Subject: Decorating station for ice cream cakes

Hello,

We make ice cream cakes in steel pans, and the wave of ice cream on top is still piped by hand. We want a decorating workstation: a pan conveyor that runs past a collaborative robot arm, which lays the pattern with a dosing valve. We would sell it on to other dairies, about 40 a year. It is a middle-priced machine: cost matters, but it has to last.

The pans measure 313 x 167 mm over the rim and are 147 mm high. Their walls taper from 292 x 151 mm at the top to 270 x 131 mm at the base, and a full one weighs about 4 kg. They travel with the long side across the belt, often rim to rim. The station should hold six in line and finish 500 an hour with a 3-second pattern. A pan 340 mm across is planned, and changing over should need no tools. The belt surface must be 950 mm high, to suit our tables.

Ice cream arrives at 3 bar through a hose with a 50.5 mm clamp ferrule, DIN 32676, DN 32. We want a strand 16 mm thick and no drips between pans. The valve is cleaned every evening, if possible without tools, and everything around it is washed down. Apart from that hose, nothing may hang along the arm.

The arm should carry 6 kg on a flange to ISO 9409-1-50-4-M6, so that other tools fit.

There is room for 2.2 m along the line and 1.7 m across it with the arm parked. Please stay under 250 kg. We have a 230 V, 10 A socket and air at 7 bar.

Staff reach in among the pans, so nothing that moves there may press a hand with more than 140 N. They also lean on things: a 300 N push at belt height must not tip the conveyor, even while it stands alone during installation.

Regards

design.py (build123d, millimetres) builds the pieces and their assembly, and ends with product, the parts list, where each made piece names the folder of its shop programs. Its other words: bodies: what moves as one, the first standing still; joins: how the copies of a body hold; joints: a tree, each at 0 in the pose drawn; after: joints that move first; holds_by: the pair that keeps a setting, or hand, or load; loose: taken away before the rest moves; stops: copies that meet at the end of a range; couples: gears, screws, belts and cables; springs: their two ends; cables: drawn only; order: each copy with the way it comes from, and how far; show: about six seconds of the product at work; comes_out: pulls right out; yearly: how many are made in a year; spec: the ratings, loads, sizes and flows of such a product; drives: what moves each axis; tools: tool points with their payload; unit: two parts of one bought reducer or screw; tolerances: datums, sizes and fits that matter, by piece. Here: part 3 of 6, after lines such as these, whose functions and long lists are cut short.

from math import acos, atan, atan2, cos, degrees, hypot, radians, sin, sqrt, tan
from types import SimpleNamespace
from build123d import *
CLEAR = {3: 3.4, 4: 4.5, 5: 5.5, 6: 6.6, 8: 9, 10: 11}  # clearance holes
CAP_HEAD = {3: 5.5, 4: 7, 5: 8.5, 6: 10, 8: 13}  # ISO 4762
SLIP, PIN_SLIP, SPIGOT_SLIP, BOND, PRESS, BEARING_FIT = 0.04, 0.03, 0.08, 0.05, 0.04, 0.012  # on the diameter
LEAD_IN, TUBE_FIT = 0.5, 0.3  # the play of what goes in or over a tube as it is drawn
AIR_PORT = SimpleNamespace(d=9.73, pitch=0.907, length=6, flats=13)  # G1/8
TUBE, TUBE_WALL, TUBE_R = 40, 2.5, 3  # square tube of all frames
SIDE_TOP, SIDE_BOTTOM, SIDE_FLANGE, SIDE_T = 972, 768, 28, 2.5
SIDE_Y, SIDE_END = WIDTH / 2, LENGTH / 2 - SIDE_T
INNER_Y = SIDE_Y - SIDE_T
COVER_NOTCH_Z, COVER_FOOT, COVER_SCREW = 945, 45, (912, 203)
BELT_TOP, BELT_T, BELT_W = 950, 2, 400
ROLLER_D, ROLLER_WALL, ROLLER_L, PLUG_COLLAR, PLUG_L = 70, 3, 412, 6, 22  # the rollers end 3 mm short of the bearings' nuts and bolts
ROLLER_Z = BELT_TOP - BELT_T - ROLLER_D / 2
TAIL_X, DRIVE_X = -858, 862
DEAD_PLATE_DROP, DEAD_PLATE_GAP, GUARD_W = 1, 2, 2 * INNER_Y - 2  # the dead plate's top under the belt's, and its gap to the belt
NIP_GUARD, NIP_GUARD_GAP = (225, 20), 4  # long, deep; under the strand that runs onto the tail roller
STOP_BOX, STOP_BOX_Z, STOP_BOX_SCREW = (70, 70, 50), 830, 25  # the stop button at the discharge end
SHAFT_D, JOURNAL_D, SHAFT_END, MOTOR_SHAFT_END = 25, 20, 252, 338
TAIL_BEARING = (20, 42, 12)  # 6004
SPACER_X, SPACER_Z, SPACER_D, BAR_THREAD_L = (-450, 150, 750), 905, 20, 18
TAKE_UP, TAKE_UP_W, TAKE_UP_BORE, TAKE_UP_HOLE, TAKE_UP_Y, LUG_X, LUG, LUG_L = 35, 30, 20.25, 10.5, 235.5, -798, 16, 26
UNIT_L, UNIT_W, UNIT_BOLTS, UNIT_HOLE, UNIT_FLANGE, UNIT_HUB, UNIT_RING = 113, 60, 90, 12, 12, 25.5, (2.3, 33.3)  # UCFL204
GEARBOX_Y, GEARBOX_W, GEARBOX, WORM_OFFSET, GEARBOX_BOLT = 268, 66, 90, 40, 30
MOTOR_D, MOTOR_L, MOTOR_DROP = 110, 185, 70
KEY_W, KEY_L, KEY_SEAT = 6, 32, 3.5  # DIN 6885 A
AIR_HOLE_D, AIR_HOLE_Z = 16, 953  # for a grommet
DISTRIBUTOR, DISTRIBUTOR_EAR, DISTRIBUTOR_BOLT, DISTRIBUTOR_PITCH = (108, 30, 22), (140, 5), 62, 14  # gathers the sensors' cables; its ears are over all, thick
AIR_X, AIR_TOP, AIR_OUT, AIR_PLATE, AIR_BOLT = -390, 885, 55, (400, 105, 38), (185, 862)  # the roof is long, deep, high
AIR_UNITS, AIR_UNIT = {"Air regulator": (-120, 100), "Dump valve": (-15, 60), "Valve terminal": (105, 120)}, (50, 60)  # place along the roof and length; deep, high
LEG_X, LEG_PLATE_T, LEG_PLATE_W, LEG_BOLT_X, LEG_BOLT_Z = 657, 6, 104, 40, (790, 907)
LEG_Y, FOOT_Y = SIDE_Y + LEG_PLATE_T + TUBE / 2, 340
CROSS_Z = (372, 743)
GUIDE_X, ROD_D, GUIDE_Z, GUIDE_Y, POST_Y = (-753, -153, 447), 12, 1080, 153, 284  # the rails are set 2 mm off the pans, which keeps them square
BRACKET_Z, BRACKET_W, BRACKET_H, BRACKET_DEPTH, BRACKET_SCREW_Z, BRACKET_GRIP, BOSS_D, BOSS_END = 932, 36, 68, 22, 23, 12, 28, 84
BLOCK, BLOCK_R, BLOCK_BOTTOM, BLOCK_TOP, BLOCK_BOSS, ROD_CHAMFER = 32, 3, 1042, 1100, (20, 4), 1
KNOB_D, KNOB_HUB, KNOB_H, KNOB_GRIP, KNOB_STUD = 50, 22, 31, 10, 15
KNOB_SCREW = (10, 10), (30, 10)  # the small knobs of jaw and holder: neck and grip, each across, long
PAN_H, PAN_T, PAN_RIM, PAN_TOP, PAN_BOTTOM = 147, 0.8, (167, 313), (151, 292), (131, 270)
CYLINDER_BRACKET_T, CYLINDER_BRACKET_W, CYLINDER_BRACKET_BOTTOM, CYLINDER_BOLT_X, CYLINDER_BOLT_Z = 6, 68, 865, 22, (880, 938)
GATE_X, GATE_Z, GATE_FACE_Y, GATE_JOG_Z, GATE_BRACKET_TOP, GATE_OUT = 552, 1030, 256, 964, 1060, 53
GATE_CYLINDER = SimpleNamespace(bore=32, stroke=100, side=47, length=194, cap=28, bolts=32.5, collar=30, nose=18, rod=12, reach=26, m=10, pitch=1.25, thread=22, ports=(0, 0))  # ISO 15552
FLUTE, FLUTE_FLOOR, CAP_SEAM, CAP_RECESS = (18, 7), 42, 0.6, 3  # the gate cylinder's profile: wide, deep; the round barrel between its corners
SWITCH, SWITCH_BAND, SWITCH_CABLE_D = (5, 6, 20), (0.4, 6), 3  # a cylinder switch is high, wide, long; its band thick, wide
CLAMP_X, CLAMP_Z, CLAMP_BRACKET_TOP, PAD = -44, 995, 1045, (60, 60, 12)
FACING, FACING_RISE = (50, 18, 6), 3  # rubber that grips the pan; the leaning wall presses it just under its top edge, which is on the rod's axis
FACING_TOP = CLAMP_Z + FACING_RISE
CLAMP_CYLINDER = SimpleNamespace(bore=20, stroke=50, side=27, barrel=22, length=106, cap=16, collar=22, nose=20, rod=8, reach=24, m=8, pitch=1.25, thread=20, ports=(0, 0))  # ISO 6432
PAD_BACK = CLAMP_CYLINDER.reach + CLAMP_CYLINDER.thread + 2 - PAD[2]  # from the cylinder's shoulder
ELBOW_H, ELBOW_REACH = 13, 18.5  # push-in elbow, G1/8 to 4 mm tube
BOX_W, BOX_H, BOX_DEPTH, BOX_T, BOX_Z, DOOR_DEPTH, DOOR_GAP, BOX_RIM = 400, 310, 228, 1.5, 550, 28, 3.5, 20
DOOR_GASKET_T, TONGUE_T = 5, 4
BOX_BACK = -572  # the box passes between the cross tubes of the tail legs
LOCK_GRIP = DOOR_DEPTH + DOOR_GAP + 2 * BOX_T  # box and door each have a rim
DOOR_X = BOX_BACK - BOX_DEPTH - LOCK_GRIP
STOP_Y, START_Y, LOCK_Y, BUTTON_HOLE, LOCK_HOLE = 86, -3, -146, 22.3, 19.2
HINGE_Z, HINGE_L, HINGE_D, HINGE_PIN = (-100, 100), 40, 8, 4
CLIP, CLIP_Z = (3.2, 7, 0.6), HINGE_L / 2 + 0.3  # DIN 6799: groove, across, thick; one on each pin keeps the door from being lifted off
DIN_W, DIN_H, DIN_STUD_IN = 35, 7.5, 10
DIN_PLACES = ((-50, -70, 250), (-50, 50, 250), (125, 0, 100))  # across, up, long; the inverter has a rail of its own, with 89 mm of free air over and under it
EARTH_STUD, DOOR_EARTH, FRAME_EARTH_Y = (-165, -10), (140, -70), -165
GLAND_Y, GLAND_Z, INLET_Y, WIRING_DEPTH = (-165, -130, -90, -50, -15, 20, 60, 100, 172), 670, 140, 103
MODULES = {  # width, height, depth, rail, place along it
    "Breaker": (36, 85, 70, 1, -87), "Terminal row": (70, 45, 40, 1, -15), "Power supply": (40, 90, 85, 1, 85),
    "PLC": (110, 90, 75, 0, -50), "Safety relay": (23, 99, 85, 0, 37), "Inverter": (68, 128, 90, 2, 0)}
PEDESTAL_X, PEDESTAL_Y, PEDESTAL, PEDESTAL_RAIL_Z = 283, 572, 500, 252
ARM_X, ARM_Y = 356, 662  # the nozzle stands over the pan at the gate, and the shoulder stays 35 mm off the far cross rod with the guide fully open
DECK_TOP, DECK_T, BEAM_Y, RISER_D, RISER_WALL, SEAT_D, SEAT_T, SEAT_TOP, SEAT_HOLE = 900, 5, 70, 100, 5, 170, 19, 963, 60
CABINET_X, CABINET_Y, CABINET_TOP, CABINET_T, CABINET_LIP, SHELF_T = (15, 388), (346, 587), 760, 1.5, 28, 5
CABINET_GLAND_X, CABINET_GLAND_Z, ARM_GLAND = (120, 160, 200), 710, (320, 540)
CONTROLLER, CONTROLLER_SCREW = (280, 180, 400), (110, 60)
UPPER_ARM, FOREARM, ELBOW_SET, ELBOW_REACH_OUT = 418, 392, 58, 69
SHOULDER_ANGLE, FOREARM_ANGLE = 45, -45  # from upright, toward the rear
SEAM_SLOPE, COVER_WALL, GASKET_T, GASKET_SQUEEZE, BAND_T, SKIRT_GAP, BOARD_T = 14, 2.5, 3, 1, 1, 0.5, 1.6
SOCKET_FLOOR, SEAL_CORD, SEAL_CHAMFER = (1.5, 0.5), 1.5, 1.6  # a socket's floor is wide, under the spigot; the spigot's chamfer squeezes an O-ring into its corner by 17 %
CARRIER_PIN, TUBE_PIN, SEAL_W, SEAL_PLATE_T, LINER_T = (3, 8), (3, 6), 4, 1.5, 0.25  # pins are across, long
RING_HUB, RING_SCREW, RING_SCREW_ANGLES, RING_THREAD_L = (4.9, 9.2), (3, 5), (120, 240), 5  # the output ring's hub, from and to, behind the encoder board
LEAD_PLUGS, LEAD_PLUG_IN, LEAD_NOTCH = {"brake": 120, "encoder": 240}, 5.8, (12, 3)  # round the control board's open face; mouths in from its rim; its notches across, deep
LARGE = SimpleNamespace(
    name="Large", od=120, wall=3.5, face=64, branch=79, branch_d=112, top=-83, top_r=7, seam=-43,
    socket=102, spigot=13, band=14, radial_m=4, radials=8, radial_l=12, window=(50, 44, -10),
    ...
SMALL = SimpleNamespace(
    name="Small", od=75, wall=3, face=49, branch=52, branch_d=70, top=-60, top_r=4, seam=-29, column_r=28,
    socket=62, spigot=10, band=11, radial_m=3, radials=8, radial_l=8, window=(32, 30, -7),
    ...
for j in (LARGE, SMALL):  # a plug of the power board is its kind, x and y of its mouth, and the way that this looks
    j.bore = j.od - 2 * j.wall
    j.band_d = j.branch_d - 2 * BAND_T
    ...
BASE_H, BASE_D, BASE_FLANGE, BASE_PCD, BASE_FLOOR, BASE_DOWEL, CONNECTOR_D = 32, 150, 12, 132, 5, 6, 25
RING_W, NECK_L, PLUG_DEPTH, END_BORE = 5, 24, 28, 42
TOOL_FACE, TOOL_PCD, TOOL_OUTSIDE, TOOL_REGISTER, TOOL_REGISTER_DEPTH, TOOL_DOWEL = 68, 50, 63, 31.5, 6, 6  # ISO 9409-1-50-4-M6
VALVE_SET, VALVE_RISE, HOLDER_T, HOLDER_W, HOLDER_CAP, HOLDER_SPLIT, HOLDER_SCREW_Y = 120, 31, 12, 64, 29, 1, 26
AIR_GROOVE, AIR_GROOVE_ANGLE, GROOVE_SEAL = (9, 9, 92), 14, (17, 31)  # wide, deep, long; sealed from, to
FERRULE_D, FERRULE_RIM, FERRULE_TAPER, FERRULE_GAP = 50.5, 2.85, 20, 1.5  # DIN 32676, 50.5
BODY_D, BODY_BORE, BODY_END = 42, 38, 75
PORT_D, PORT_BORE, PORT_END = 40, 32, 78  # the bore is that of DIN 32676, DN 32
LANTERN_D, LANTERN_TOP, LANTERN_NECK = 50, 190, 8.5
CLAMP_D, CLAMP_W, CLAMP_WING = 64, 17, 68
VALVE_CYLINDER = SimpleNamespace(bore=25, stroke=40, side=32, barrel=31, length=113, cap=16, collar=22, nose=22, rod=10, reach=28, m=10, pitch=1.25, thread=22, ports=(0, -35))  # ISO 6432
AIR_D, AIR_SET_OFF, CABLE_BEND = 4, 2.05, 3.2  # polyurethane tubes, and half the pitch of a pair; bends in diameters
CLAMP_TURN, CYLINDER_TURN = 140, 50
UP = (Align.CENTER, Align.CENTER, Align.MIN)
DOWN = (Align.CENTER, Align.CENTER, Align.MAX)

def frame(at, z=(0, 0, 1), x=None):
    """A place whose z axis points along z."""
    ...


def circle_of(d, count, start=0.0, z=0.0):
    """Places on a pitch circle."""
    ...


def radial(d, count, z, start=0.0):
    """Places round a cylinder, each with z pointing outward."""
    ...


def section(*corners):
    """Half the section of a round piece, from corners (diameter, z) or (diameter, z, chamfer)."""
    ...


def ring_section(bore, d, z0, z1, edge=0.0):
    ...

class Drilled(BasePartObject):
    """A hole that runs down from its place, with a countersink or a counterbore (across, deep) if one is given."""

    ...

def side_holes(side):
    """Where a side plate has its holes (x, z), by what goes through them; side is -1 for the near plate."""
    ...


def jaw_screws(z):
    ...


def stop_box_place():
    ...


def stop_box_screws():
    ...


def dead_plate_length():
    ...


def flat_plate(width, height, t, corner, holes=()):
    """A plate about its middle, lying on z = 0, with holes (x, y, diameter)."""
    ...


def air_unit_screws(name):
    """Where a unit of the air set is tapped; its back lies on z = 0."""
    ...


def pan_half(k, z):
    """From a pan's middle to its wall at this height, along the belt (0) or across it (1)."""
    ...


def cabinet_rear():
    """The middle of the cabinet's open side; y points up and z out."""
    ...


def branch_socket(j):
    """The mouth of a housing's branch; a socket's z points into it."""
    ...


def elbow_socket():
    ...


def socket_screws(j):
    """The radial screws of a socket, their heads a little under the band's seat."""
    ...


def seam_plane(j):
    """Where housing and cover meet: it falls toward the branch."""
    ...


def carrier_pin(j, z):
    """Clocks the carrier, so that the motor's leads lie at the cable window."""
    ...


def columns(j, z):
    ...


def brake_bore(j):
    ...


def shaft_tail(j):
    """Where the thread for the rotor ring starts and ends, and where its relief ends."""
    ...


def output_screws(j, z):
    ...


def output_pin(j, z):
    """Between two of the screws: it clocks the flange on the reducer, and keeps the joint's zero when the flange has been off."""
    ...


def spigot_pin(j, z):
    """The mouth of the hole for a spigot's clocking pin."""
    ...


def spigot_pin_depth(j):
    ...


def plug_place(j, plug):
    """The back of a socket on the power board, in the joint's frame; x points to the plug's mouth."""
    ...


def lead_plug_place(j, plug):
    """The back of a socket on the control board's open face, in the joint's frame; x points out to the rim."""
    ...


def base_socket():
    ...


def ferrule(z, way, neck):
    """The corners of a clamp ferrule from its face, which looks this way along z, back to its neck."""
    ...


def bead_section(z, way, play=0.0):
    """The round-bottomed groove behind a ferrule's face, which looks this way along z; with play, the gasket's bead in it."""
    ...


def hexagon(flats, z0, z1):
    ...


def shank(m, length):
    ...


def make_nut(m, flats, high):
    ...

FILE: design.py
def make_e_clip():
    groove, d, t = CLIP
    with BuildPart() as clip:
        with BuildSketch():
            Circle(d / 2)
            Circle(groove / 2, mode=Mode.SUBTRACT)
            Rectangle(d, 0.85 * groove, align=(Align.MIN, Align.CENTER), mode=Mode.SUBTRACT)
        extrude(amount=t)
    return clip.part


def make_washer(bore, d, t):
    return make_ring(bore, d, 0, t, 0)


def make_earth_stud():
    with BuildPart() as stud:
        revolve(section((0, 0), (6.5, 0), (6.5, 1), (5, 1), (5, 12, 0.6), (0, 12)), Axis.Z)
    return stud.part


def make_grommet():
    bore, rim = AIR_HOLE_D - 4, AIR_HOLE_D + 5
    with BuildPart() as grommet:
        revolve(section((bore, 2, 1), (rim, 2, 1), (rim, 0), (AIR_HOLE_D, 0), (AIR_HOLE_D, -SIDE_T), (AIR_HOLE_D + 1.4, -SIDE_T), (AIR_HOLE_D - 1, -SIDE_T - 2.5), (bore, -SIDE_T - 2.5, 1)), Axis.Z)
    return grommet.part


def make_groove_seal():
    """Shuts the holder's air groove under the tool flange, so that no water gets into the arm."""
    (wide, deep, _), (start, end) = AIR_GROOVE, GROOVE_SEAL
    with BuildPart() as seal:
        with BuildSketch(Plane.YZ.offset(start)):
            Rectangle(wide, deep, align=(Align.CENTER, Align.MAX))
            with Locations((0, AIR_D / 2 + 0.5 - deep)):
                Circle(AIR_D / 2, mode=Mode.SUBTRACT)
        extrude(amount=end - start)
    return seal.part


def make_earth_lug():
    with BuildPart() as lug:
        with BuildSketch():
            Circle(5)
            Rectangle(5, 16, align=(Align.CENTER, Align.MIN))
            Circle(2.65, mode=Mode.SUBTRACT)
        extrude(amount=1)
        with Locations(frame((0, 9, 2.5), (0, 1, 0))):
            Cylinder(2.4, 9, align=UP)
    return lug.part


def make_dowel(d, length):
    with BuildPart() as dowel:
        revolve(section((0, 0), (d, 0, 0.1 * d), (d, length, 0.1 * d), (0, length)), Axis.Z)
    return dowel.part


def make_standoff(length):
    with BuildPart() as standoff:
        add(hexagon(5.5, 0, length))
        Cylinder(1.5, 6, align=DOWN)
        with Locations((0, 0, length)):
            Drilled(3, min(length - 1, 7))
    return standoff.part


def make_o_ring(bore, cord):
    with BuildPart() as ring:
        Torus((bore + cord) / 2, cord / 2)
    return ring.part


def make_ring(bore, d, z0, z1, edge=0.3):
    with BuildPart() as ring:
        revolve(ring_section(bore, d, z0, z1, edge), Axis.Z)
    return ring.part


def make_inner_ring(bore, d, width):
    return make_ring(bore, bore + 0.32 * (d - bore), 0, width)


def make_outer_ring(bore, d, width):
    return make_ring(bore + 0.32 * (d - bore) + 0.4, d, 0, width)


def make_key():
    with BuildPart() as key:
        with BuildSketch():
            SlotOverall(KEY_L - 0.1, KEY_W - 0.02)
        extrude(amount=KEY_W)
    return key.part


# ================================================================ bought units of the joints
def race(j, play):
    """The vee in which the crossed rollers run."""
    z = (j.gear_z + j.gear_flange + j.output_z - 2) / 2
    return (j.output + play, z - 2), (j.output + 4 + play, z), (j.output + play, z + 2)


def make_reducer_housing(j):
    low, flange, top = j.cam_z[0] - 0.7, j.gear_z + j.gear_flange, j.output_z - 3
    with BuildPart() as ring:
        revolve(section((j.cup + 0.3, low), (j.pilot - SLIP, low, LEAD_IN), (j.pilot - SLIP, j.gear_z), (j.skirt - 0.4, j.gear_z, 0.3), (j.skirt - 0.4, flange, 0.3), (j.gear_body, flange),
                        (j.gear_body, top, LEAD_IN), (j.output + 0.2, top), *race(j, 0.2)[::-1], (j.output + 0.2, flange), (j.cup + 0.3, flange)), Axis.Z)
        with Locations(*circle_of(j.bolt_pcd, j.bolts, 180 / j.bolts, flange)):
            Drilled(CLEAR[j.bolt_m], j.gear_flange)
    return ring.part


def output_thread(j):
    return j.out_l - (j.out_seat - j.output_z) + 1.5


def make_reducer_output(j):
    """The flexspline's cup on the inner ring of the output bearing."""
    _, seat, width = j.bearing
    floor = j.gear_z + j.gear_flange + 1
    with BuildPart() as output:
        revolve(section((j.cup - 1.2, j.cam_z[0]), (j.cup, j.cam_z[0]), (j.cup, floor), (j.output, floor), *race(j, 0), (j.output, j.output_z, 0.4), (seat, j.output_z, 0.3),
                        (seat, j.output_z - width), (seat - 3, j.output_z - width), (seat - 3, floor), (j.cup - 1.2, floor)), Axis.Z)
        with Locations(*output_screws(j, j.output_z)):
            Drilled(j.out_m, output_thread(j))
        with Locations(output_pin(j, j.output_z)):
            Drilled(j.pin[0], j.pin[1] / 2)
    return output.part


def make_wave_generator(j):
    return make_ring(j.cam, j.cup - 1.4, *j.cam_z, LEAD_IN)


def make_stator(j):
    low, high, coil = j.stack_z, j.stack_z + j.stack, j.stator - 3.4
    with BuildPart() as stator:
        revolve(section((j.gap_d, low), (j.gap_d + 2.6, low), (j.gap_d + 2.6, low - j.winding, 1), (coil, low - j.winding, 1), (coil, low), (j.stator, low, 0.3), (j.stator, high), (coil, high),
                        (coil, high + j.winding, 1), (j.gap_d + 2.6, high + j.winding, 1), (j.gap_d + 2.6, high), (j.gap_d, high)), Axis.Z)
        with Locations((0, 0, (low + high) / 2)):
            with PolarLocations(j.gap_d / 2, 18):
                Box(2, 1.2, j.stack, mode=Mode.SUBTRACT)  # slot mouths
    return stator.part


def make_rotor(j):
    d = j.gap_d - 1.2
    with BuildPart() as rotor:
        revolve(section((j.rotor_bore, j.rotor_z[0], 0.3), (d, j.rotor_z[0]), (d, j.rotor_z[1]), (j.rotor_bore, j.rotor_z[1], 0.3)), Axis.Z)
        with Locations((0, 0, sum(j.rotor_z) / 2)):
            with PolarLocations(d / 2, 16):
                Box(3, 0.6, j.stack + 2, mode=Mode.SUBTRACT)  # between the magnets
    return rotor.part


def brake_screws(j):
    return [at * Rot(180, 0, 0) for at in circle_of(j.brake_pcd, 3, 0, j.brake_z)]


def make_brake_magnet(j):
    hub, disc = j.bearing[0] + 5, j.brake_pcd - 6
    with BuildPart() as magnet:
        revolve(section((hub, j.back), (j.brake, j.back, LEAD_IN), (j.brake, j.back - 2), (j.brake - 4, j.back - 2), (j.brake - 4, j.back - 4.2), (j.brake, j.back - 4.2), (j.brake, j.brake_z, LEAD_IN),
                        (hub, j.brake_z), (hub, j.back - 4.2), (disc, j.back - 4.2), (disc, j.back - 2), (hub, j.back - 2)), Axis.Z)
        split(bisect_by=Plane.YZ.offset(min(j.board_flat, j.brake / 2 - 3)), keep=Keep.BOTTOM)
        with Locations(*brake_screws(j)):
            Drilled(CLEAR[j.brake_m], j.brake_l, counterbore=(CAP_HEAD[j.brake_m] + 0.5, j.brake_m + 0.2))
        with Locations(*[at * Rot(180, 0, 0) for at in columns(j, j.brake_z)]):
            Drilled(3, 7.5)
    return magnet.part


def make_brake_disc(j):
    bore, hub, disc, front = brake_bore(j), j.bearing[0] + 4, j.brake_pcd - 7, j.floor - j.bearing[2]
    with BuildPart() as rotor:
        revolve(section((bore, front, 0.3), (j.shoulder, front), (j.shoulder, j.back - 1), (hub, j.back - 1), (hub, j.back - 2.1), (disc, j.back - 2.1), (disc, j.back - 4.1), (hub, j.back - 4.1),
                        (hub, j.back - 9), (bore, j.back - 9, 0.3)), Axis.Z)
    return rotor.part


def encoder_hub(j):
    return j.tube_bearing[1] + 3.5


def make_encoder_board(j):
    """The read board, with the hub in which the cable tube's bearing sits."""
    seat, low, high = j.tube_bearing[1] - BEARING_FIT, j.tube_bearing_z, j.tube_bearing_z + j.tube_bearing[2]
    with BuildPart() as board:
        with BuildSketch(Plane.XY.offset(j.levels[1])):
            Circle(j.ring / 2 + 4)
            for x, y in [(at.position.X, at.position.Y) for at in columns(j, 0)] + [j.leads["encoder"]]:
                with Locations((x / 2, y / 2)):
                    SlotCenterToCenter(hypot(x, y), 7.5, rotation=degrees(atan2(y, x)))
            Circle(seat / 2 + 1, mode=Mode.SUBTRACT)
            with Locations(*columns(j, 0)):
                Circle(1.6, mode=Mode.SUBTRACT)
        extrude(amount=BOARD_T)
        revolve(section((seat, low, 0.3), (encoder_hub(j), low), (encoder_hub(j), j.encoder_z), (seat - 1.5, j.encoder_z), (seat - 1.5, high), (seat, high)), Axis.Z)
    return board.part


def make_rotor_ring(j):
    """Screws on the shaft's tail: the ground seat centres it, and its nose stops on the brake's hub."""
    (end, thread, _), m, pilot, nose = shaft_tail(j), j.tail[0], brake_bore(j) + PRESS + 0.02, j.bearing[0] + 4
    with BuildPart() as ring:
        revolve(section((m, end), (j.ring, end, 0.3), (j.ring, j.brake_z - 1, 0.3), (nose, j.brake_z - 1), (nose, j.back - 9), (pilot, j.back - 9, 0.3), (pilot, thread), (m, thread)), Axis.Z)
        with Locations(*[at * Rot(180, 0, 0) for at in circle_of(m + 6, 2, 0, end)]):
            Drilled(2, 2.5)  # for a pin spanner
    return ring.part


def ring_screws(j):
    return [radial(j.tube + 2 * RING_SCREW[1], 1, j.levels[1] - sum(RING_HUB) / 2, angle)[0] for angle in RING_SCREW_ANGLES]


def make_output_ring(j):
    """Its nose stops on the tube's bearing, which sets the reading gap; two set screws hold it."""
    bore, hub, nose, hollow = j.tube + 0.02, j.tube + 2 * RING_SCREW[1], j.tube + 1.6, encoder_hub(j) + 1
    face, web, floor = j.levels[1] - 1, j.levels[1] - RING_HUB[0], j.tube_bearing_z - 0.4
    with BuildPart() as ring:
        revolve(section((bore, j.tube_z[0]), (hub, j.tube_z[0], 0.3), (hub, web), (j.ring, web, 0.3), (j.ring, face, 0.3), (hollow, face), (hollow, floor),
                        (nose, floor), (nose, j.tube_bearing_z), (bore, j.tube_bearing_z, 0.3)), Axis.Z)
        with Locations(*ring_screws(j)):
            Drilled(RING_SCREW[0], RING_SCREW[1] + 0.5)
    return ring.part


def make_shaft_seal(j):
    """Its lip is drawn as it lies on the shaft."""
    shaft, seat = j.shaft_seal
    with BuildPart() as seal:
        revolve(section((shaft + 2, 0), (seat, 0, 0.3), (seat, SEAL_W, 0.3), (seat - 2, SEAL_W), (seat - 2, 1.2), (shaft + 2.6, 1.2), (shaft + 1.6, SEAL_W - 0.5), (shaft, SEAL_W - 0.5), (shaft, SEAL_W - 1.5)), Axis.Z)
    return seal.part


def make_output_seal(j):
    """Sits in the flange's groove; its lip is drawn as it lies on the housing's skirt."""
    wide, root, back = j.lip[0], j.skirt - 2 * j.lip[1], j.skirt - j.lip[1]
    with BuildPart() as seal:
        revolve(section((root, 0), (j.skirt - 0.8, 0), (j.skirt, wide - 1.2), (j.skirt, wide - 0.4), (j.skirt - 1, wide - 0.4), (back, 1), (back, wide), (root, wide)), Axis.Z)
    return seal.part


def make_liner(j, top):
    """Lines the cable tube up to this place; its rear end is flared over the tube's edge."""
    d, end = j.tube - 2, j.tube_z[0]
    with BuildPart() as liner:
        revolve(section((d, top), (d, end), (j.tube, end), (j.tube, end - 0.6), (d - 2 * LINER_T, end - 0.6, 0.5), (d - 2 * LINER_T, top)), Axis.Z)
    return liner.part


def make_connector(deep, wide, high):
    """A board's socket with its keyed plug in it; the wires leave toward +x."""
    with BuildPart() as connector:
        Box(deep, wide, high, align=UP)
        with Locations((deep / 4, 0, high)):
            Box(1, wide / 3, 1, mode=Mode.SUBTRACT)  # the latch's window
    return connector.part


def make_power_plug(kind):
    """A side-entry socket, its back at the origin, with its keyed plug in it; the wires leave toward +x."""
    with BuildPart() as connector:
        Box(*kind.socket, align=(Align.MIN, Align.CENTER, Align.MIN))
        with Locations((kind.socket[0], 0, 0)):
            Box(*kind.plug, align=(Align.MIN, Align.CENTER, Align.MIN))
    return connector.part


def make_base_connector():
    with BuildPart() as connector:
        revolve(section((0, -22), (CONNECTOR_D, -22, 1), (CONNECTOR_D, BASE_FLOOR), (33, BASE_FLOOR), (33, BASE_FLOOR + 3, LEAD_IN), (0, BASE_FLOOR + 3)), Axis.Z)
    return connector.part


def make_arm_plug():
    with BuildPart() as plug:
        revolve(section((0, -55), (26, -55, 2), (26, -30), (31, -28), (31, -10, 1), (CONNECTOR_D, -10), (CONNECTOR_D, -22), (0, -22)), Axis.Z)
    return plug.part


def make_tool_socket():
    with BuildPart() as socket:
        revolve(section((0, -6), (8, -6, LEAD_IN), (8, 0), (10, 0), (10, 2), (8, 2), (8, 7, LEAD_IN), (5.5, 7), (5.5, 2), (0, 2)), Axis.Z)
    return socket.part


def make_socket_cap():
    with BuildPart() as cap:
        revolve(section((8, 2), (11, 2), (11, 9, 1), (0, 9), (0, 7.5), (8, 7.5)), Axis.Z)
    return cap.part


# ================================================================ bought units of valve, conveyor and box
def cylinder_ports(c):
    """The seats of the two fittings, front first; the rod points along z from the front face."""
    seat = c.side / 2 - (0 if c is GATE_CYLINDER else 2)
    return [Rot(0, 0, turn) * frame((seat, 0, z), (1, 0, 0), (0, 0, 1)) for turn, z in zip(c.ports, (-c.cap / 2, c.cap / 2 - c.length))]


def gate_cylinder_screws(z):
    half = GATE_CYLINDER.bolts / 2
    return [Pos(x, y, z) for x in (-half, half) for y in (-half, half)]


def make_cylinder_barrel(c):
    with BuildPart() as barrel:
        if c is GATE_CYLINDER:
            with BuildSketch():
                RectangleRounded(c.side, c.side, 6)
            extrude(amount=-c.length)
            with BuildSketch():
                with PolarLocations(c.side / 2, 2, 180, 180):
                    Rectangle(2 * FLUTE[1], FLUTE[0])
                Circle(FLUTE_FLOOR / 2, mode=Mode.SUBTRACT)
            extrude(amount=-c.length, mode=Mode.SUBTRACT)  # the other two sides are flat, for the ports and the switches
            for z in (-c.cap, c.cap - c.length):
                with BuildSketch(Plane.XY.offset(z)):
                    Rectangle(c.side, c.side)
                    RectangleRounded(c.side - 2 * CAP_SEAM, c.side - 2 * CAP_SEAM, 6, mode=Mode.SUBTRACT)
                extrude(amount=CAP_SEAM / 2, both=True, mode=Mode.SUBTRACT)  # the seams of the end caps
            with Locations((0, c.side / 2, -c.length / 2)):
                Box(SWITCH[1], 2 * SWITCH[0], c.length - 2 * c.cap, mode=Mode.SUBTRACT)  # the switches' slot
            with Locations((0, 0, -c.length)):
                Cylinder(c.collar / 2, CAP_RECESS, align=UP, mode=Mode.SUBTRACT)
            Cylinder(c.collar / 2, c.nose, align=UP)
            with Locations(*gate_cylinder_screws(0), *[at * Rot(180, 0, 0) for at in gate_cylinder_screws(-c.length)]):
                Drilled(6, 16)
        else:
            revolve(section((0, -c.length), (c.side, -c.length, 1), (c.side, c.cap - c.length), (c.barrel, c.cap - c.length), (c.barrel, -c.cap), (c.side, -c.cap), (c.side, 0, LEAD_IN),
                            (c.collar, 0), (c.collar, c.nose, 1), (0, c.nose)), Axis.Z)
        revolve(section((0, c.cap - c.length), (c.bore, c.cap - c.length), (c.bore, -c.cap), (c.rod + 0.1, -c.cap), (c.rod + 0.1, c.nose), (0, c.nose)), Axis.Z, mode=Mode.SUBTRACT)
        for port, way in zip(cylinder_ports(c), (-1, 1)):
            with Locations(port):
                Cylinder(7.7, 3, align=UP, mode=Mode.SUBTRACT)
                Drilled(AIR_PORT.d, AIR_PORT.length + 0.5)
                Drilled(2.5, (c.side - c.bore) / 2 + 2.5)
            with Locations(port * Pos(way * c.cap / 4, 0, (c.bore - c.side) / 2 - 2) * Rot(0, 90, 0)):
                Cylinder(1.2, c.cap / 2 + 1, mode=Mode.SUBTRACT)  # from the port to the chamber
    return barrel.part


def make_cylinder_rod(c):
    """Piston and rod, drawn in."""
    back, tip = c.cap - c.length, c.reach + c.thread
    front = -c.cap - c.stroke
    with BuildPart() as rod:
        revolve(section((0, back), (c.bore - 0.1, back), (c.bore - 0.1, front), (c.rod, front), *[(c.rod, c.reach), (c.m, c.reach)] * (c.rod > c.m), (c.m, tip, 0.6), (0, tip)), Axis.Z)
    return rod.part


def switch_places(c, out):
    """Under the piston when it is drawn in, and when it is this far out; x points away from the barrel."""
    turn, r = (90, c.side / 2 - SWITCH[0]) if c is GATE_CYLINDER else (180, c.barrel / 2)
    return [Rot(0, 0, turn) * Pos(r, 0, z - (c.length + c.stroke) / 2) for z in (0, out)]


def make_cylinder_switch():
    with BuildPart() as switch:
        Box(*SWITCH, align=(Align.MIN, Align.CENTER, Align.CENTER))
    return switch.part


def make_switch_band():
    """Drawn tight round the barrel and the switch."""
    r, (t, wide), (high, across, _) = CLAMP_CYLINDER.barrel / 2, SWITCH_BAND, SWITCH
    corner = Vector(r + high, across / 2)
    leaves = Vector(r, 0).rotate(Axis.Z, degrees(atan2(corner.Y, corner.X) + acos(r / corner.length)))
    with BuildSketch() as inside:
        with BuildLine():
            Polyline(leaves, corner, (corner.X, -corner.Y), (leaves.X, -leaves.Y))
            ThreePointArc((leaves.X, -leaves.Y), (-r, 0), leaves)
        make_face()
    with BuildPart() as band:
        with BuildSketch():
            offset(inside.sketch, t)
            add(inside.sketch, mode=Mode.SUBTRACT)
        extrude(amount=wide / 2, both=True)
    return band.part

def make_air_elbow():
    with BuildPart() as elbow:
        Cylinder(AIR_PORT.d / 2, AIR_PORT.length, align=DOWN)
        add(hexagon(AIR_PORT.flats, 0, 5))
        Cylinder(5.25, ELBOW_H + 5.25, align=UP)
        with Locations(Pos(0, 0, ELBOW_H) * Rot(0, 90, 0)):
            Cylinder(5, ELBOW_REACH, align=UP)
            Cylinder(AIR_D / 2, ELBOW_REACH, align=UP, mode=Mode.SUBTRACT)
        with Locations((0, 0, ELBOW_H + 1)):
            Drilled(2.8, ELBOW_H + 1 + AIR_PORT.length)
    return elbow.part


def make_silencer():
    with BuildPart() as silencer:
        Cylinder(AIR_PORT.d / 2, AIR_PORT.length, align=DOWN)
        add(hexagon(AIR_PORT.flats, 0, 4))
        Cylinder(5, 6, align=UP)
        with Locations((0, 0, 4)):
            Drilled(5, 4 + AIR_PORT.length)
    return silencer.part


def make_air_inlet():
    with BuildPart() as inlet:
        revolve(section((4.5, -AIR_PORT.length), (AIR_PORT.d, -AIR_PORT.length, LEAD_IN), (AIR_PORT.d, 0), (11.8, 0), (11.8, 19, 1), (6, 19), (6, 2), (4.5, 2)), Axis.Z)
        add(make_nut(6, AIR_PORT.flats, 5))
    return inlet.part


def clamp_jaw(keep):
    """Half of a hinged band that draws two ferrules together."""
    root, mouth = FERRULE_D + 1.5, BODY_D + 2
    half = [FERRULE_GAP / 2 + FERRULE_RIM + (FERRULE_D - d) / 2 * tan(radians(FERRULE_TAPER)) for d in (root, mouth)]
    with BuildPart() as clamp:
        revolve(section((mouth, -CLAMP_W / 2), (CLAMP_D, -CLAMP_W / 2, 3), (CLAMP_D, CLAMP_W / 2, 3), (mouth, CLAMP_W / 2), (mouth, half[1]), (root, half[0]), (root, -half[0]), (mouth, -half[1])), Axis.Z)
        with Locations((-CLAMP_D / 2, 0, 0)):
            Cylinder(5, CLAMP_W - 2)  # hinge
        with Locations((CLAMP_D / 2 + 3, 0, 0)):
            Box(14, 18, CLAMP_W - 3)  # lugs
        split(bisect_by=Plane.XZ, keep=keep)
    return clamp.part


def make_ferrule_clamp_jaw():
    return clamp_jaw(Keep.TOP)


def make_ferrule_clamp():
    """The jaw that carries the wing nut, which lies along +x."""
    with BuildPart() as clamp:
        add(clamp_jaw(Keep.BOTTOM))
        with Locations(Pos(CLAMP_D / 2 + 10, 0, 0) * Rot(0, 90, 0)):
            Cone(6, 4, 12, align=UP)
        with BuildSketch():
            with Locations((CLAMP_WING - 9, 0)):
                RectangleRounded(18, 34, 8)  # wings
        extrude(amount=3, both=True)
    return clamp.part


def make_blank_cap():
    with BuildPart() as cap:
        corners = ferrule(0, -1, PORT_D)
        revolve(section((0, 0), *corners, (PORT_D, 6.4, 1), (0, 6.4)), Axis.Z)
        revolve(bead_section(0, -1), Axis.Z, mode=Mode.SUBTRACT)
    return cap.part


def make_ferrule_gasket(bore):
    with BuildPart() as gasket:
        revolve(ring_section(bore, FERRULE_D, -FERRULE_GAP / 2 - 0.15, FERRULE_GAP / 2 + 0.15), Axis.Z)
        for way in (-1, 1):
            revolve(bead_section(way * FERRULE_GAP / 2, -way, 0.1), Axis.Z)
    return gasket.part


def make_belt():
    with BuildPart() as belt:
        with BuildSketch(Plane.XZ):
            with Locations(((TAIL_X + DRIVE_X) / 2, ROLLER_Z)):
                SlotCenterToCenter(DRIVE_X - TAIL_X, ROLLER_D + 2 * BELT_T)
                SlotCenterToCenter(DRIVE_X - TAIL_X, ROLLER_D, mode=Mode.SUBTRACT)
        extrude(amount=BELT_W / 2, both=True)
    return belt.part


def make_pan():
    with BuildPart() as pan:
        with BuildSketch(Plane.XY.offset(PAN_H)):
            RectangleRounded(*PAN_RIM, 10)
        extrude(amount=-2 * PAN_T)
        for wall, mode in ((0, Mode.ADD), (PAN_T, Mode.SUBTRACT)):
            for size, z in ((PAN_BOTTOM, wall), (PAN_TOP, PAN_H)):
                with BuildSketch(Plane.XY.offset(z)):
                    RectangleRounded(size[0] - 2 * wall, size[1] - 2 * wall, 12 - wall)
            loft(ruled=True, mode=mode)
    return pan.part


def make_hand_knob():
    with BuildPart() as knob:
        with BuildSketch(Plane.XY.offset(KNOB_H - KNOB_GRIP)) as star:
            Circle(KNOB_D / 2)
            with PolarLocations(0.72 * KNOB_D, 4, 45):
                Circle(0.42 * KNOB_D, mode=Mode.SUBTRACT)
            fillet(star.vertices(), 3)
        extrude(amount=KNOB_GRIP)
        fillet(knob.faces().sort_by(Axis.Z)[-1].edges(), 2)
        revolve(section(*shank(8, KNOB_STUD), (8, 0), (KNOB_HUB - 3, 0, 1), (KNOB_HUB + 2, KNOB_H - KNOB_GRIP), (0, KNOB_H - KNOB_GRIP)), Axis.Z)
    return knob.part


def make_knob_screw(m, length):
    """Its neck holds the grip clear of what stands beside the screw."""
    (neck, rise), (d, grip) = KNOB_SCREW
    with BuildPart() as knob:
        revolve(section(*shank(m, length), (m, 0), (neck, 0), (neck, rise), (d, rise, 1), (d, rise + grip, 2), (0, rise + grip)), Axis.Z)
        with Locations((0, 0, rise)):
            with PolarLocations(d / 2 + 1, 8):
                Cylinder(3, grip, align=UP, mode=Mode.SUBTRACT)
    return knob.part


def make_bearing_flange():
    with BuildPart() as flange:
        with BuildSketch():
            with BuildLine():
                for x, r in ((0, UNIT_W / 2), (-UNIT_BOLTS / 2, (UNIT_L - UNIT_BOLTS) / 2), (UNIT_BOLTS / 2, (UNIT_L - UNIT_BOLTS) / 2)):
                    CenterArc((x, 0), r, 0, 360)
            make_hull()
        extrude(amount=UNIT_FLANGE)
        Cylinder(UNIT_W / 2 - 2, UNIT_HUB, align=UP)
        fillet(flange.faces().sort_by(Axis.Z)[-1].edges(), 4)
        revolve(section((0, 0), (28.5, 0), (28.5, 10.8), (32.3, 10.8), (32.3, 19.2), (28.5, 19.2), (28.5, UNIT_HUB), (0, UNIT_HUB)), Axis.Z, mode=Mode.SUBTRACT)
        with GridLocations(UNIT_BOLTS, 0, 2, 1):
            Hole(UNIT_HOLE / 2)
    return flange.part


def bearing_grubs():
    return [Rot(0, 0, turn) * frame((0, JOURNAL_D / 2 + 6, UNIT_RING[1] - 4), (0, 1, 0)) for turn in (-60, 60)]


def make_bearing_insert():
    with BuildPart() as ring:
        revolve(section((JOURNAL_D, UNIT_RING[0], LEAD_IN), (28.2, UNIT_RING[0]), (28.2, 11), (32, 11), (32, 19), (28.2, 19), (28.2, UNIT_RING[1], 0.3), (JOURNAL_D, UNIT_RING[1], LEAD_IN)), Axis.Z)
        with Locations(*bearing_grubs()):
            Drilled(6, 8)
    return ring.part


def gearbox_screws(z):
    return [Pos(x, y, z) for x in (-GEARBOX_BOLT, GEARBOX_BOLT) for y in (-GEARBOX_BOLT, GEARBOX_BOLT)]


def make_gearmotor():
    """z runs along the hollow shaft toward the conveyor, and y up."""
    half = GEARBOX / 2
    with BuildPart() as case:
        with BuildSketch():
            RectangleRounded(GEARBOX, GEARBOX, 6)
            with Locations((-WORM_OFFSET, (half - MOTOR_DROP) / 2 - 5)):
                RectangleRounded(56, half + MOTOR_DROP - 10, 4)
        extrude(amount=-GEARBOX_W)
        with Locations(frame((-WORM_OFFSET, -MOTOR_DROP, -GEARBOX_W / 2), (0, -1, 0))):
            Cylinder(MOTOR_D / 2 - 6, MOTOR_L, align=UP)
            Cylinder(MOTOR_D / 2, 12, align=UP)
            with Locations((0, 0, MOTOR_L)):
                Cylinder(MOTOR_D / 2, 50, align=DOWN)  # fan cowl
            with Locations((0, 0, 75)):
                with PolarLocations(MOTOR_D / 2 - 4, 12, 15):
                    Box(8, 2, 110)  # fins
            with Locations((-MOTOR_D / 2 - 5, 0, 70)):
                Box(40, 64, 64)  # terminal box
        revolve(section((0, 0), (35.2, 0), (35.2, -22.8), (60.4, -22.8), (60.4, -43.2), (35.2, -43.2), (35.2, -GEARBOX_W), (0, -GEARBOX_W)), Axis.Z, mode=Mode.SUBTRACT)
        with Locations(*gearbox_screws(0)):
            Drilled(6, 10)
    return case.part


def make_worm_wheel():
    with BuildPart() as wheel:
        revolve(section((JOURNAL_D, 0, LEAD_IN), (35, 0), (35, -23), (60, -23), (60, -43), (35, -43), (35, -GEARBOX_W), (JOURNAL_D, -GEARBOX_W, LEAD_IN)), Axis.Z)
        Box(JOURNAL_D / 2 + 2.8, KEY_W + 0.02, GEARBOX_W, align=(Align.MIN, Align.CENTER, Align.MAX), mode=Mode.SUBTRACT)
    return wheel.part


def air_unit(name):
    """Hangs from z = 0 along z; its gauges and knobs look along -y."""
    with BuildPart() as unit:
        Box(AIR_UNITS[name][1], *AIR_UNIT, align=UP)
        with Locations(*air_unit_screws(name)):
            Drilled(5, 10)
    return unit.part


def on_front(*places):
    return [frame((x, -AIR_UNIT[0] / 2, AIR_UNIT[1] / 2), (0, -1, 0)) for x in places]


def air_inlet_port():
    return Pos(-30, 0, AIR_UNIT[1])


def make_air_regulator():
    with BuildPart() as regulator:
        add(air_unit("Air regulator"))
        with Locations(*on_front(-30, 22)):
            Cylinder(19, 18, align=UP)  # the shut-off valve's knob, and the gauge
        with Locations((22, 0, AIR_UNIT[1])):
            Cylinder(19, 50, align=UP)  # the filter's bowl
        with Locations(air_inlet_port()):
            Drilled(AIR_PORT.d, AIR_PORT.length + 2)
    return regulator.part


def make_dump_valve():
    with BuildPart() as valve:
        add(air_unit("Dump valve"))
        with Locations(*on_front(0)):
            Cylinder(10, 20, align=UP)  # silencer
    return valve.part


def make_valve_terminal():
    with BuildPart() as terminal:
        add(air_unit("Valve terminal"))
        with Locations(*on_front(-36, 0)):
            Cylinder(14, 18, align=UP)  # the regulators of clamp and gate, with their gauges
    return terminal.part


def make_photocell():
    with BuildPart() as cell:
        revolve(section((0, -9), (8, -9, LEAD_IN), (8, 0), (13, 0), (13, 30, 1), (0, 30)), Axis.Z)
    return cell.part


def make_distributor():
    """With its eight angled plugs in; their cables leave up and down."""
    with BuildPart() as distributor:
        add(flat_plate(DISTRIBUTOR_EAR[0], DISTRIBUTOR[1], DISTRIBUTOR_EAR[1], 4, [(s * DISTRIBUTOR_BOLT, 0, CLEAR[6]) for s in (-1, 1)]))
        Box(*DISTRIBUTOR, align=UP)
    return distributor.part


def make_stop_box():
    with BuildPart() as box:
        add(flat_plate(*STOP_BOX, 6))
        with Locations((0, 0, STOP_BOX[2])):
            Cylinder(29 / 2, 13, align=UP)  # the button's collar
        with Locations(*[at * Rot(180, 0, 0) for at in stop_box_screws()]):
            Drilled(5, 10)
        with Locations(Rot(180, 0, 0)):
            Drilled(16, 10)
    return box.part


def controller_screws():
    return [Pos(e * CONTROLLER_SCREW[0], s * CONTROLLER_SCREW[1], 0) * Rot(180, 0, 0) for e in (-1, 1) for s in (-1, 1)]


def make_controller():
    with BuildPart() as controller:
        Box(*CONTROLLER, align=UP)
        with Locations(*controller_screws()):
            Drilled(6, 10)
    return controller.part


def make_gland():
    with BuildPart() as gland:
        revolve(section((9, -8), (16, -8, LEAD_IN), (16, 0), (15, 0), (15, 5.5), (20, 5.5), (20, 25, 4), (9, 25)), Axis.Z)
        add(make_nut(9, 19, 3.5))
    return gland.part


def make_mains_inlet():
    with BuildPart() as inlet:
        revolve(section((0, -10), (16, -10, LEAD_IN), (16, 0), (24, 0), (24, 4), (20, 4), (20, 18, 1), (15, 18), (15, 6), (0, 6)), Axis.Z)
    return inlet.part


def make_din_rail(long):
    with BuildPart() as rail:
        with BuildSketch(Plane.YZ):
            with BuildLine():
                half = Polyline((0, 0), (13.5, 0), (13.5, DIN_H - 1), (DIN_W / 2, DIN_H - 1), (DIN_W / 2, DIN_H), (12.5, DIN_H), (12.5, 1), (0, 1))
                mirror(half, Plane.YZ)
            make_face()
        extrude(amount=long / 2, both=True)
        with GridLocations(long - 2 * DIN_STUD_IN, 0, 2, 1):
            Hole(CLEAR[5] / 2)
    return rail.part


def make_module(name):
    """A unit that clips over the lips of a 35 mm rail."""
    wide, high, deep, _, _ = MODULES[name]
    with BuildPart() as module:
        with Locations((0, 0, DIN_H - 3)):
            Box(wide, high, deep + 3, align=UP)
            Box(wide, DIN_W - 4, 3, align=UP, mode=Mode.SUBTRACT)
        with Locations((0, 0, DIN_H)):
            Box(wide, DIN_W, 1, align=DOWN, mode=Mode.SUBTRACT)
    return module.part


def make_button_collar():
    with BuildPart() as collar:
        revolve(section((0, -14), (22, -14, LEAD_IN), (22, 0), (29, 0), (29, 13, 2), (0, 13)), Axis.Z)
    return collar.part


def make_stop_head():
    with BuildPart() as head:
        revolve(section((0, 13), (22, 13), (22, 22), (40, 24), (40, 35), (0, 35)), Axis.Z)
        fillet(head.faces().sort_by(Axis.Z)[-1].edges(), 6)
    return head.part


def make_start_head():
    with BuildPart() as head:
        with Locations((0, 0, 13)):
            Cylinder(12, 10, align=UP)
        fillet(head.faces().sort_by(Axis.Z)[-1].edges(), 2)
    return head.part


def make_contact_block():
    with BuildPart() as block:
        with Locations((0, 0, 6)):
            Cylinder(14, 8, align=UP)
        with Locations((0, 0, 14)):
            Box(28, 28, 30, align=UP)
        Cylinder(11, 14 - BOX_T, align=UP, mode=Mode.SUBTRACT)
    return block.part


def hinge_half(way):
    with BuildPart() as half:
        with Locations((0, 0, -way * HINGE_L / 4)):
            Cylinder(HINGE_D / 2, HINGE_L / 2)
        with Locations((0, -HINGE_D / 2 - 0.5, -way * HINGE_L / 4)):
            Box(21, 2, HINGE_L / 2, align=(Align.MIN if way > 0 else Align.MAX, Align.MIN, Align.CENTER))
        if way > 0:
            (groove, _, t), top = CLIP, CLIP_Z + 2.5
            revolve(section((0, 0), (HINGE_PIN, 0), (HINGE_PIN, CLIP_Z), (groove, CLIP_Z), (groove, CLIP_Z + t + 0.04), (HINGE_PIN, CLIP_Z + t + 0.04), (HINGE_PIN, top, LEAD_IN), (0, top)), Axis.Z)
        else:
            Cylinder(HINGE_PIN / 2 + 0.05, HINGE_L / 2, align=UP, mode=Mode.SUBTRACT)
    return half.part


def make_hinge_pin_half():
    return hinge_half(1)


def make_hinge_socket_half():
    return hinge_half(-1)


def make_lock_body():
    with BuildPart() as body:
        revolve(section((16.2, -5), (30, -5, 1.5), (30, 0), (19, 0), (19, LOCK_GRIP - 0.2, LEAD_IN), (12.1, LOCK_GRIP - 0.2), (12.1, 0), (16.2, 0)), Axis.Z)
    return body.part


def make_lock_spindle():
    with BuildPart() as spindle:
        revolve(section((0, -4), (16, -4), (16, -0.1), (12, -0.1), (12, LOCK_GRIP), (0, LOCK_GRIP)), Axis.Z)
        with Locations((0, 0, LOCK_GRIP)):
            Box(8, 8, TONGUE_T - 0.5, align=UP)
        with Locations((0, 0, -4)):
            Box(3, 11, 5, mode=Mode.SUBTRACT)  # for the key
        with Locations((0, 0, LOCK_GRIP + TONGUE_T - 0.5)):
            Drilled(5, 10)
    return spindle.part


def make_lock_cam():
    with BuildPart() as cam:
        with BuildSketch(Plane.XY.offset(LOCK_GRIP)):
            with Locations((-18, 0)):
                SlotCenterToCenter(36, 18)
        extrude(amount=TONGUE_T)
        underside = cam.faces().sort_by(Axis.Z)[0]
        chamfer(underside.edges(), 4.5, 2, reference=underside)  # the ramp that draws the door in
        with Locations((0, 0, LOCK_GRIP)):
            Box(8.05, 8.05, TONGUE_T, align=UP, mode=Mode.SUBTRACT)
    return cam.part


# ================================================================ where every copy stands
PX, NX, PY, NY, PZ, NZ = (1, 0, 0), (-1, 0, 0), (0, 1, 0), (0, -1, 0), (0, 0, 1), (0, 0, -1)
FLIP = Rot(180, 0, 0)
SIDES = ENDS = (-1, 1)


def spot(at, x=0.0, y=0.0, z=0.0):
    return (at * Pos(x, y, z)).position


def way(at, x=0.0, y=0.0, z=1.0):
    return spot(at, x, y, z) - at.position


def on_side(side, x, z, out=0.0):
    """A place on a side plate's outer face, z pointing away from the belt."""
    return frame((x, side * (SIDE_Y + out), z), (0, side, 0), (-side, 0, 0))


def in_side(side, x, z):
    return on_side(side, x, z, -SIDE_T) * FLIP


def leaning(angle):
    return Vector(0, sin(radians(angle)), cos(radians(angle)))


# the arm, from the base out
BASE = Pos(ARM_X, ARM_Y, SEAT_TOP)
J1 = frame(spot(BASE, z=BASE_H + LARGE.face), NZ, PX)
J2 = frame(spot(J1, x=LARGE.branch + LARGE.face), NX, leaning(SHOULDER_ANGLE))
J3 = frame(spot(J2, x=UPPER_ARM), NX, -leaning(SHOULDER_ANGLE))
ELBOW = frame(spot(J3, z=LARGE.face), NX, leaning(FOREARM_ANGLE))
J4 = frame(spot(ELBOW, x=FOREARM, z=ELBOW_SET), PX, -leaning(FOREARM_ANGLE))
J5 = frame(spot(J4, z=SMALL.face + SMALL.branch), NY, NX)
J6 = frame(spot(J5, z=SMALL.face + SMALL.branch), NZ, PY)
HOLDER = frame(spot(J6, z=TOOL_FACE), PZ, NY)
VALVE = Pos(spot(HOLDER, x=VALVE_SET, z=VALVE_RISE))
HOUSINGS = [J1, J2, J3, J4, J5, J6]
SIZES = [LARGE] * 3 + [SMALL] * 3
LARGE_SOCKETS = [BASE * base_socket(), *(at * branch_socket(LARGE) for at in (J1, J2, J3)), ELBOW]
SMALL_SOCKETS = [ELBOW * elbow_socket(), *(at * branch_socket(SMALL) for at in (J4, J5, J6))]
OUTPUTS = [*(LARGE_SOCKETS[k] * Pos(0, 0, -LARGE.face) for k in (0, 1, 4)), *(at * Pos(0, 0, -SMALL.face) for at in SMALL_SOCKETS[2:]), J6 * Rot(0, 0, 180)]

AT = {}
for j, housings, outputs, sockets in ((LARGE, HOUSINGS[:3], OUTPUTS[:3], LARGE_SOCKETS), (SMALL, HOUSINGS[3:], OUTPUTS[3:], SMALL_SOCKETS)):
    rear, plugs = [Pos(0, 0, j.floor - j.bearing[2])], {plug: plug_place(j, plug) * FLIP for plug in j.plugs}
    front = [Pos(0, 0, j.output_z - j.bearing[2])]
    on_housing = {
        **dict.fromkeys(("housing", "cover", "carrier", "stator", "reducer housing", "brake magnet", "encoder board", "rotor shaft", "rotor", "wave generator", "brake disc", "rotor ring",
                         "seal plate", "output ring"), [Location()]),
        "shaft seal": [Pos(0, 0, j.seal_z)], "carrier pin": [carrier_pin(j, j.gear_z - 0.5 - CARRIER_PIN[1])], "ring screw": ring_screws(j),
        **dict.fromkeys(("tube inner ring", "tube outer ring"), [Pos(0, 0, j.tube_bearing_z)]),
        "gasket": [Location(seam_plane(j).offset(GASKET_SQUEEZE / 2 - GASKET_T))],
        "rear inner ring": rear, "rear outer ring": rear, "front inner ring": front, "front outer ring": front,
        "reducer screw": circle_of(j.bolt_pcd, j.bolts, 180 / j.bolts, j.gear_z + j.gear_flange),
        "brake screw": [at * Pos(0, 0, -j.brake_m - 0.2) for at in brake_screws(j)],
        **{f"{name} standoff": [at * FLIP for at in columns(j, z)] for name, z in zip(("encoder", "control", "power", "cover"), j.levels)},
        "cover screw": [at * FLIP for at in columns(j, j.top)],
        "control board": [Pos(0, 0, j.control_z) * FLIP], "power board": [Pos(0, 0, j.power_z) * FLIP],
        "bus connector": [plugs["shaft"], plugs["branch"]], "motor connector": [plugs["motor"]],
        "signal connector": [at for plug, at in plugs.items() if "CAN" in plug or plug == "tool"],
        **{f"{plug} connector": [lead_plug_place(j, plug) * FLIP] for plug in LEAD_PLUGS},
        "stacking header": [Pos(*j.header, j.power_z)]}
    on_output = {
        **dict.fromkeys(("reducer output", "output flange", "cable tube", "liner"), [Location()]),
        "output seal": [Pos(0, 0, j.lip_z)], "output screw": output_screws(j, j.out_seat), "output pin": [output_pin(j, j.output_z - j.pin[1] / 2)],
        "flange pin": [spigot_pin(j, j.face + j.pin_z) * Pos(0, 0, -spigot_pin_depth(j))]}
    on_socket = {"band": [Location()], "coupling screw": socket_screws(j), "coupling seal": [Pos(0, 0, j.spigot + SOCKET_FLOOR[1] - 0.4 * SEAL_CORD) * FLIP]}
    for frames, parts in ((housings, on_housing), (outputs, on_output), (sockets, on_socket)):
        AT.update({f"{j.name} {name}": [a * b for a in frames for b in places] for name, places in parts.items()})
AT["Tool flange"], AT["Tool liner"] = [AT["Small output flange"].pop()], [AT["Small liner"].pop()]
AT["Small flange pin"].pop()
WRIST_NECK, FOREARM_TUBE = SMALL_SOCKETS[1] * FLIP, frame(spot(ELBOW, z=ELBOW_SET), way(ELBOW, 1, 0, 0), PX)
AT["Forearm ring"] = [SMALL_SOCKETS[0] * FLIP, WRIST_NECK * Pos(0, 0, NECK_L - RING_W)]

VALVE_ACTUATOR = VALVE * Pos(0, 0, LANTERN_TOP) * Rot(0, 0, CYLINDER_TURN) * FLIP
GATE_ACTUATOR = frame((GATE_X, -GATE_FACE_Y, GATE_Z), PY, PX)
CLAMP_ACTUATOR = frame((CLAMP_X, -SIDE_Y - CYLINDER_BRACKET_T, CLAMP_Z), PY, PZ)
PAD_TOUCH = SIDE_Y + CYLINDER_BRACKET_T - PAD_BACK - PAD[2] - FACING[2] - pan_half(1, FACING_TOP)
FERRULES = [VALVE * Pos(0, 0, s * (BODY_END + FERRULE_GAP / 2)) * Rot(0, 0, CLAMP_TURN) for s in SIDES] + [VALVE * frame((PORT_END + FERRULE_GAP / 2, 0, 0), PX, (0, 4, -1))]
FITTINGS = [*(VALVE_ACTUATOR * port * Rot(0, 0, turn) for port, turn in zip(cylinder_ports(VALVE_CYLINDER), (-70, 0))),
            *(GATE_ACTUATOR * port * Rot(0, 0, turn) for port, turn in zip(cylinder_ports(GATE_CYLINDER), (-90, 0))),
            *(CLAMP_ACTUATOR * port * Rot(0, 0, -90) for port in cylinder_ports(CLAMP_CYLINDER))]
LEGS = [(e, s) for e in ENDS for s in SIDES]
ADJUSTERS = [(s, x) for s in SIDES for x in GUIDE_X]
PEDESTAL_FEET = [(PEDESTAL_X + e * PEDESTAL / 2, PEDESTAL_Y + s * PEDESTAL / 2) for e, s in LEGS]
FEET = [(e * LEG_X, s * FOOT_Y) for e, s in LEGS] + PEDESTAL_FEET
TAIL, DRIVE = frame((TAIL_X, 0, ROLLER_Z), PY, PX), frame((DRIVE_X, 0, ROLLER_Z), PY, PX)
ROLLER_ENDS = [FLIP * Pos(0, 0, ROLLER_L / 2), Pos(0, 0, ROLLER_L / 2)]
GEARMOTOR = frame((DRIVE_X, GEARBOX_Y, ROLLER_Z), NY, PX)
BOX, DOOR = frame((BOX_BACK, 0, BOX_Z), NX, NY), frame((DOOR_X, 0, BOX_Z), PX, PY)
LOCK = DOOR * Pos(LOCK_Y, 0, 0)
HINGES = [Pos(BOX_BACK - BOX_DEPTH, BOX_W / 2 + HINGE_D / 2 + 0.5, BOX_Z + z) for z in HINGE_Z]
DIN_RAILS = [BOX * Pos(x, y, BOX_T) for x, y, _ in DIN_PLACES]
ENTRIES = [*(frame((BOX_BACK, y, GLAND_Z), PX) for y in GLAND_Y), *(frame((x, CABINET_Y[0], CABINET_GLAND_Z), NY) for x in CABINET_GLAND_X), Pos(*ARM_GLAND, CABINET_TOP + CABINET_T)]
INLET = frame((BOX_BACK, INLET_Y, GLAND_Z), PX)
EARTHS = [BOX * Pos(*EARTH_STUD, BOX_T), DOOR * Pos(*DOOR_EARTH, BOX_T) * Rot(0, 0, 180), frame((TUBE / 2 - LEG_X, FRAME_EARTH_Y, CROSS_Z[1]), PX, NZ)]
AIR_SET = frame((AIR_X, SIDE_Y + AIR_OUT, AIR_TOP - SIDE_T), NZ, PX)
AIR_UNIT_AT = {name: AIR_SET * Pos(x, 0, 0) for name, (x, _) in AIR_UNITS.items()}
RAIL_CLAMPS = [frame((x, s * GUIDE_Y, GUIDE_Z), (0, s, 0), (-s, 0, 0)) for s, x in ADJUSTERS]
BRACKETS, BLOCKS = [on_side(s, x, BRACKET_Z) * Rot(0, 0, 90 + 90 * s) for s, x in ADJUSTERS], [Pos(x, s * POST_Y, BLOCK_BOTTOM) for s, x in ADJUSTERS]
CABINET_BACK = cabinet_rear() * Pos(0, 0, DOOR_GAP)
TOP_RAIL_Z, BRACE_Z = DECK_TOP - DECK_T - TUBE / 2, 705


def leg_at(e, s, y, z=0.0):
    return frame((e * LEG_X, s * y, z), PZ, (0, s, 0))


def rail_plate(e, s):
    return frame((e * (LEG_X - TUBE / 2), s * LEG_Y, CROSS_Z[0]), (-e, 0, 0), (0, -e, 0))


AT.update({
    # conveyor
    **dict.fromkeys(("Near side plate", "Far side plate", "Bed", "Belt", "Cabinet shell"), [Location()]),
    "End cover": [Rot(0, 0, 180)], "Nip guard": [Pos(-SIDE_END, 0, ROLLER_Z - ROLLER_D / 2 - BELT_T - NIP_GUARD_GAP)],
    "Discharge cover": [Location()], "Dead plate": [Pos(SIDE_END - dead_plate_length() / 2, 0, BELT_TOP - DEAD_PLATE_DROP - SIDE_T)],
    "Discharge stop box": [stop_box_place()], "Discharge stop head": [stop_box_place() * Pos(0, 0, STOP_BOX[2])], "Stop box gland": [stop_box_place() * Pos(0, 0, -SIDE_T) * FLIP],
    "Stop box screw": [stop_box_place() * at * Pos(0, 0, -SIDE_T) * FLIP for at in stop_box_screws()],
    "Clinch nut": [*(at for s in SIDES for at in [*(in_side(s, x, z) for x, z in side_holes(s)["clinch"]), *(Pos(e * COVER_SCREW[0], s * COVER_SCREW[1], SIDE_BOTTOM + SIDE_T) for e in ENDS)]),
                   *(at * FLIP for at in jaw_screws(SIDE_TOP - SIDE_T))],
    "Weld nut": [in_side(s, x, z) for s in SIDES for x, z in side_holes(s)["nut"]],
    "Bearing nut": [in_side(s, x, z) for s in SIDES for x, z in side_holes(s)["bearing"]],
    "End cover screw": [Pos(e * COVER_SCREW[0], s * COVER_SCREW[1], SIDE_BOTTOM - SIDE_T) * FLIP for e, s in LEGS],
    "Spacer": [frame((x, -INNER_Y, SPACER_Z), PY) for x in SPACER_X],
    "Spacer screw": [on_side(s, x, SPACER_Z) for s in SIDES for x in SPACER_X],
    "Roller tube": [TAIL, DRIVE], "Tail shaft": [TAIL], "Drive shaft": [DRIVE],
    "Tail plug": [TAIL * end for end in ROLLER_ENDS], "Drive plug": [DRIVE * end for end in ROLLER_ENDS],
    **dict.fromkeys(("Tail inner ring", "Tail outer ring"), [TAIL * end * Pos(0, 0, -TAIL_BEARING[2]) for end in ROLLER_ENDS]),
    "Take-up block": [on_side(s, TAIL_X, ROLLER_Z, TAKE_UP_Y - SIDE_Y) for s in SIDES],
    "Take-up lug": [on_side(s, LUG_X + LUG / 2, ROLLER_Z) for s in SIDES],
    "Take-up screw": [frame((LUG_X - 100, s * TAKE_UP_Y, ROLLER_Z), NX) for s in SIDES],
    "Take-up nut": [frame((TAIL_X - TAKE_UP / 2, s * TAKE_UP_Y, ROLLER_Z), NX) for s in SIDES],
    **dict.fromkeys(("Bearing flange", "Bearing insert"), [on_side(s, DRIVE_X, ROLLER_Z) for s in SIDES]),
    "Bearing grub screw": [on_side(s, DRIVE_X, ROLLER_Z) * at for s in SIDES for at in bearing_grubs()],
    **{name: [on_side(s, x, z, UNIT_FLANGE + out) for s in SIDES for x, z in side_holes(s)["bearing"]] for name, out in (("Bearing washer", 0), ("Bearing bolt", 2))},
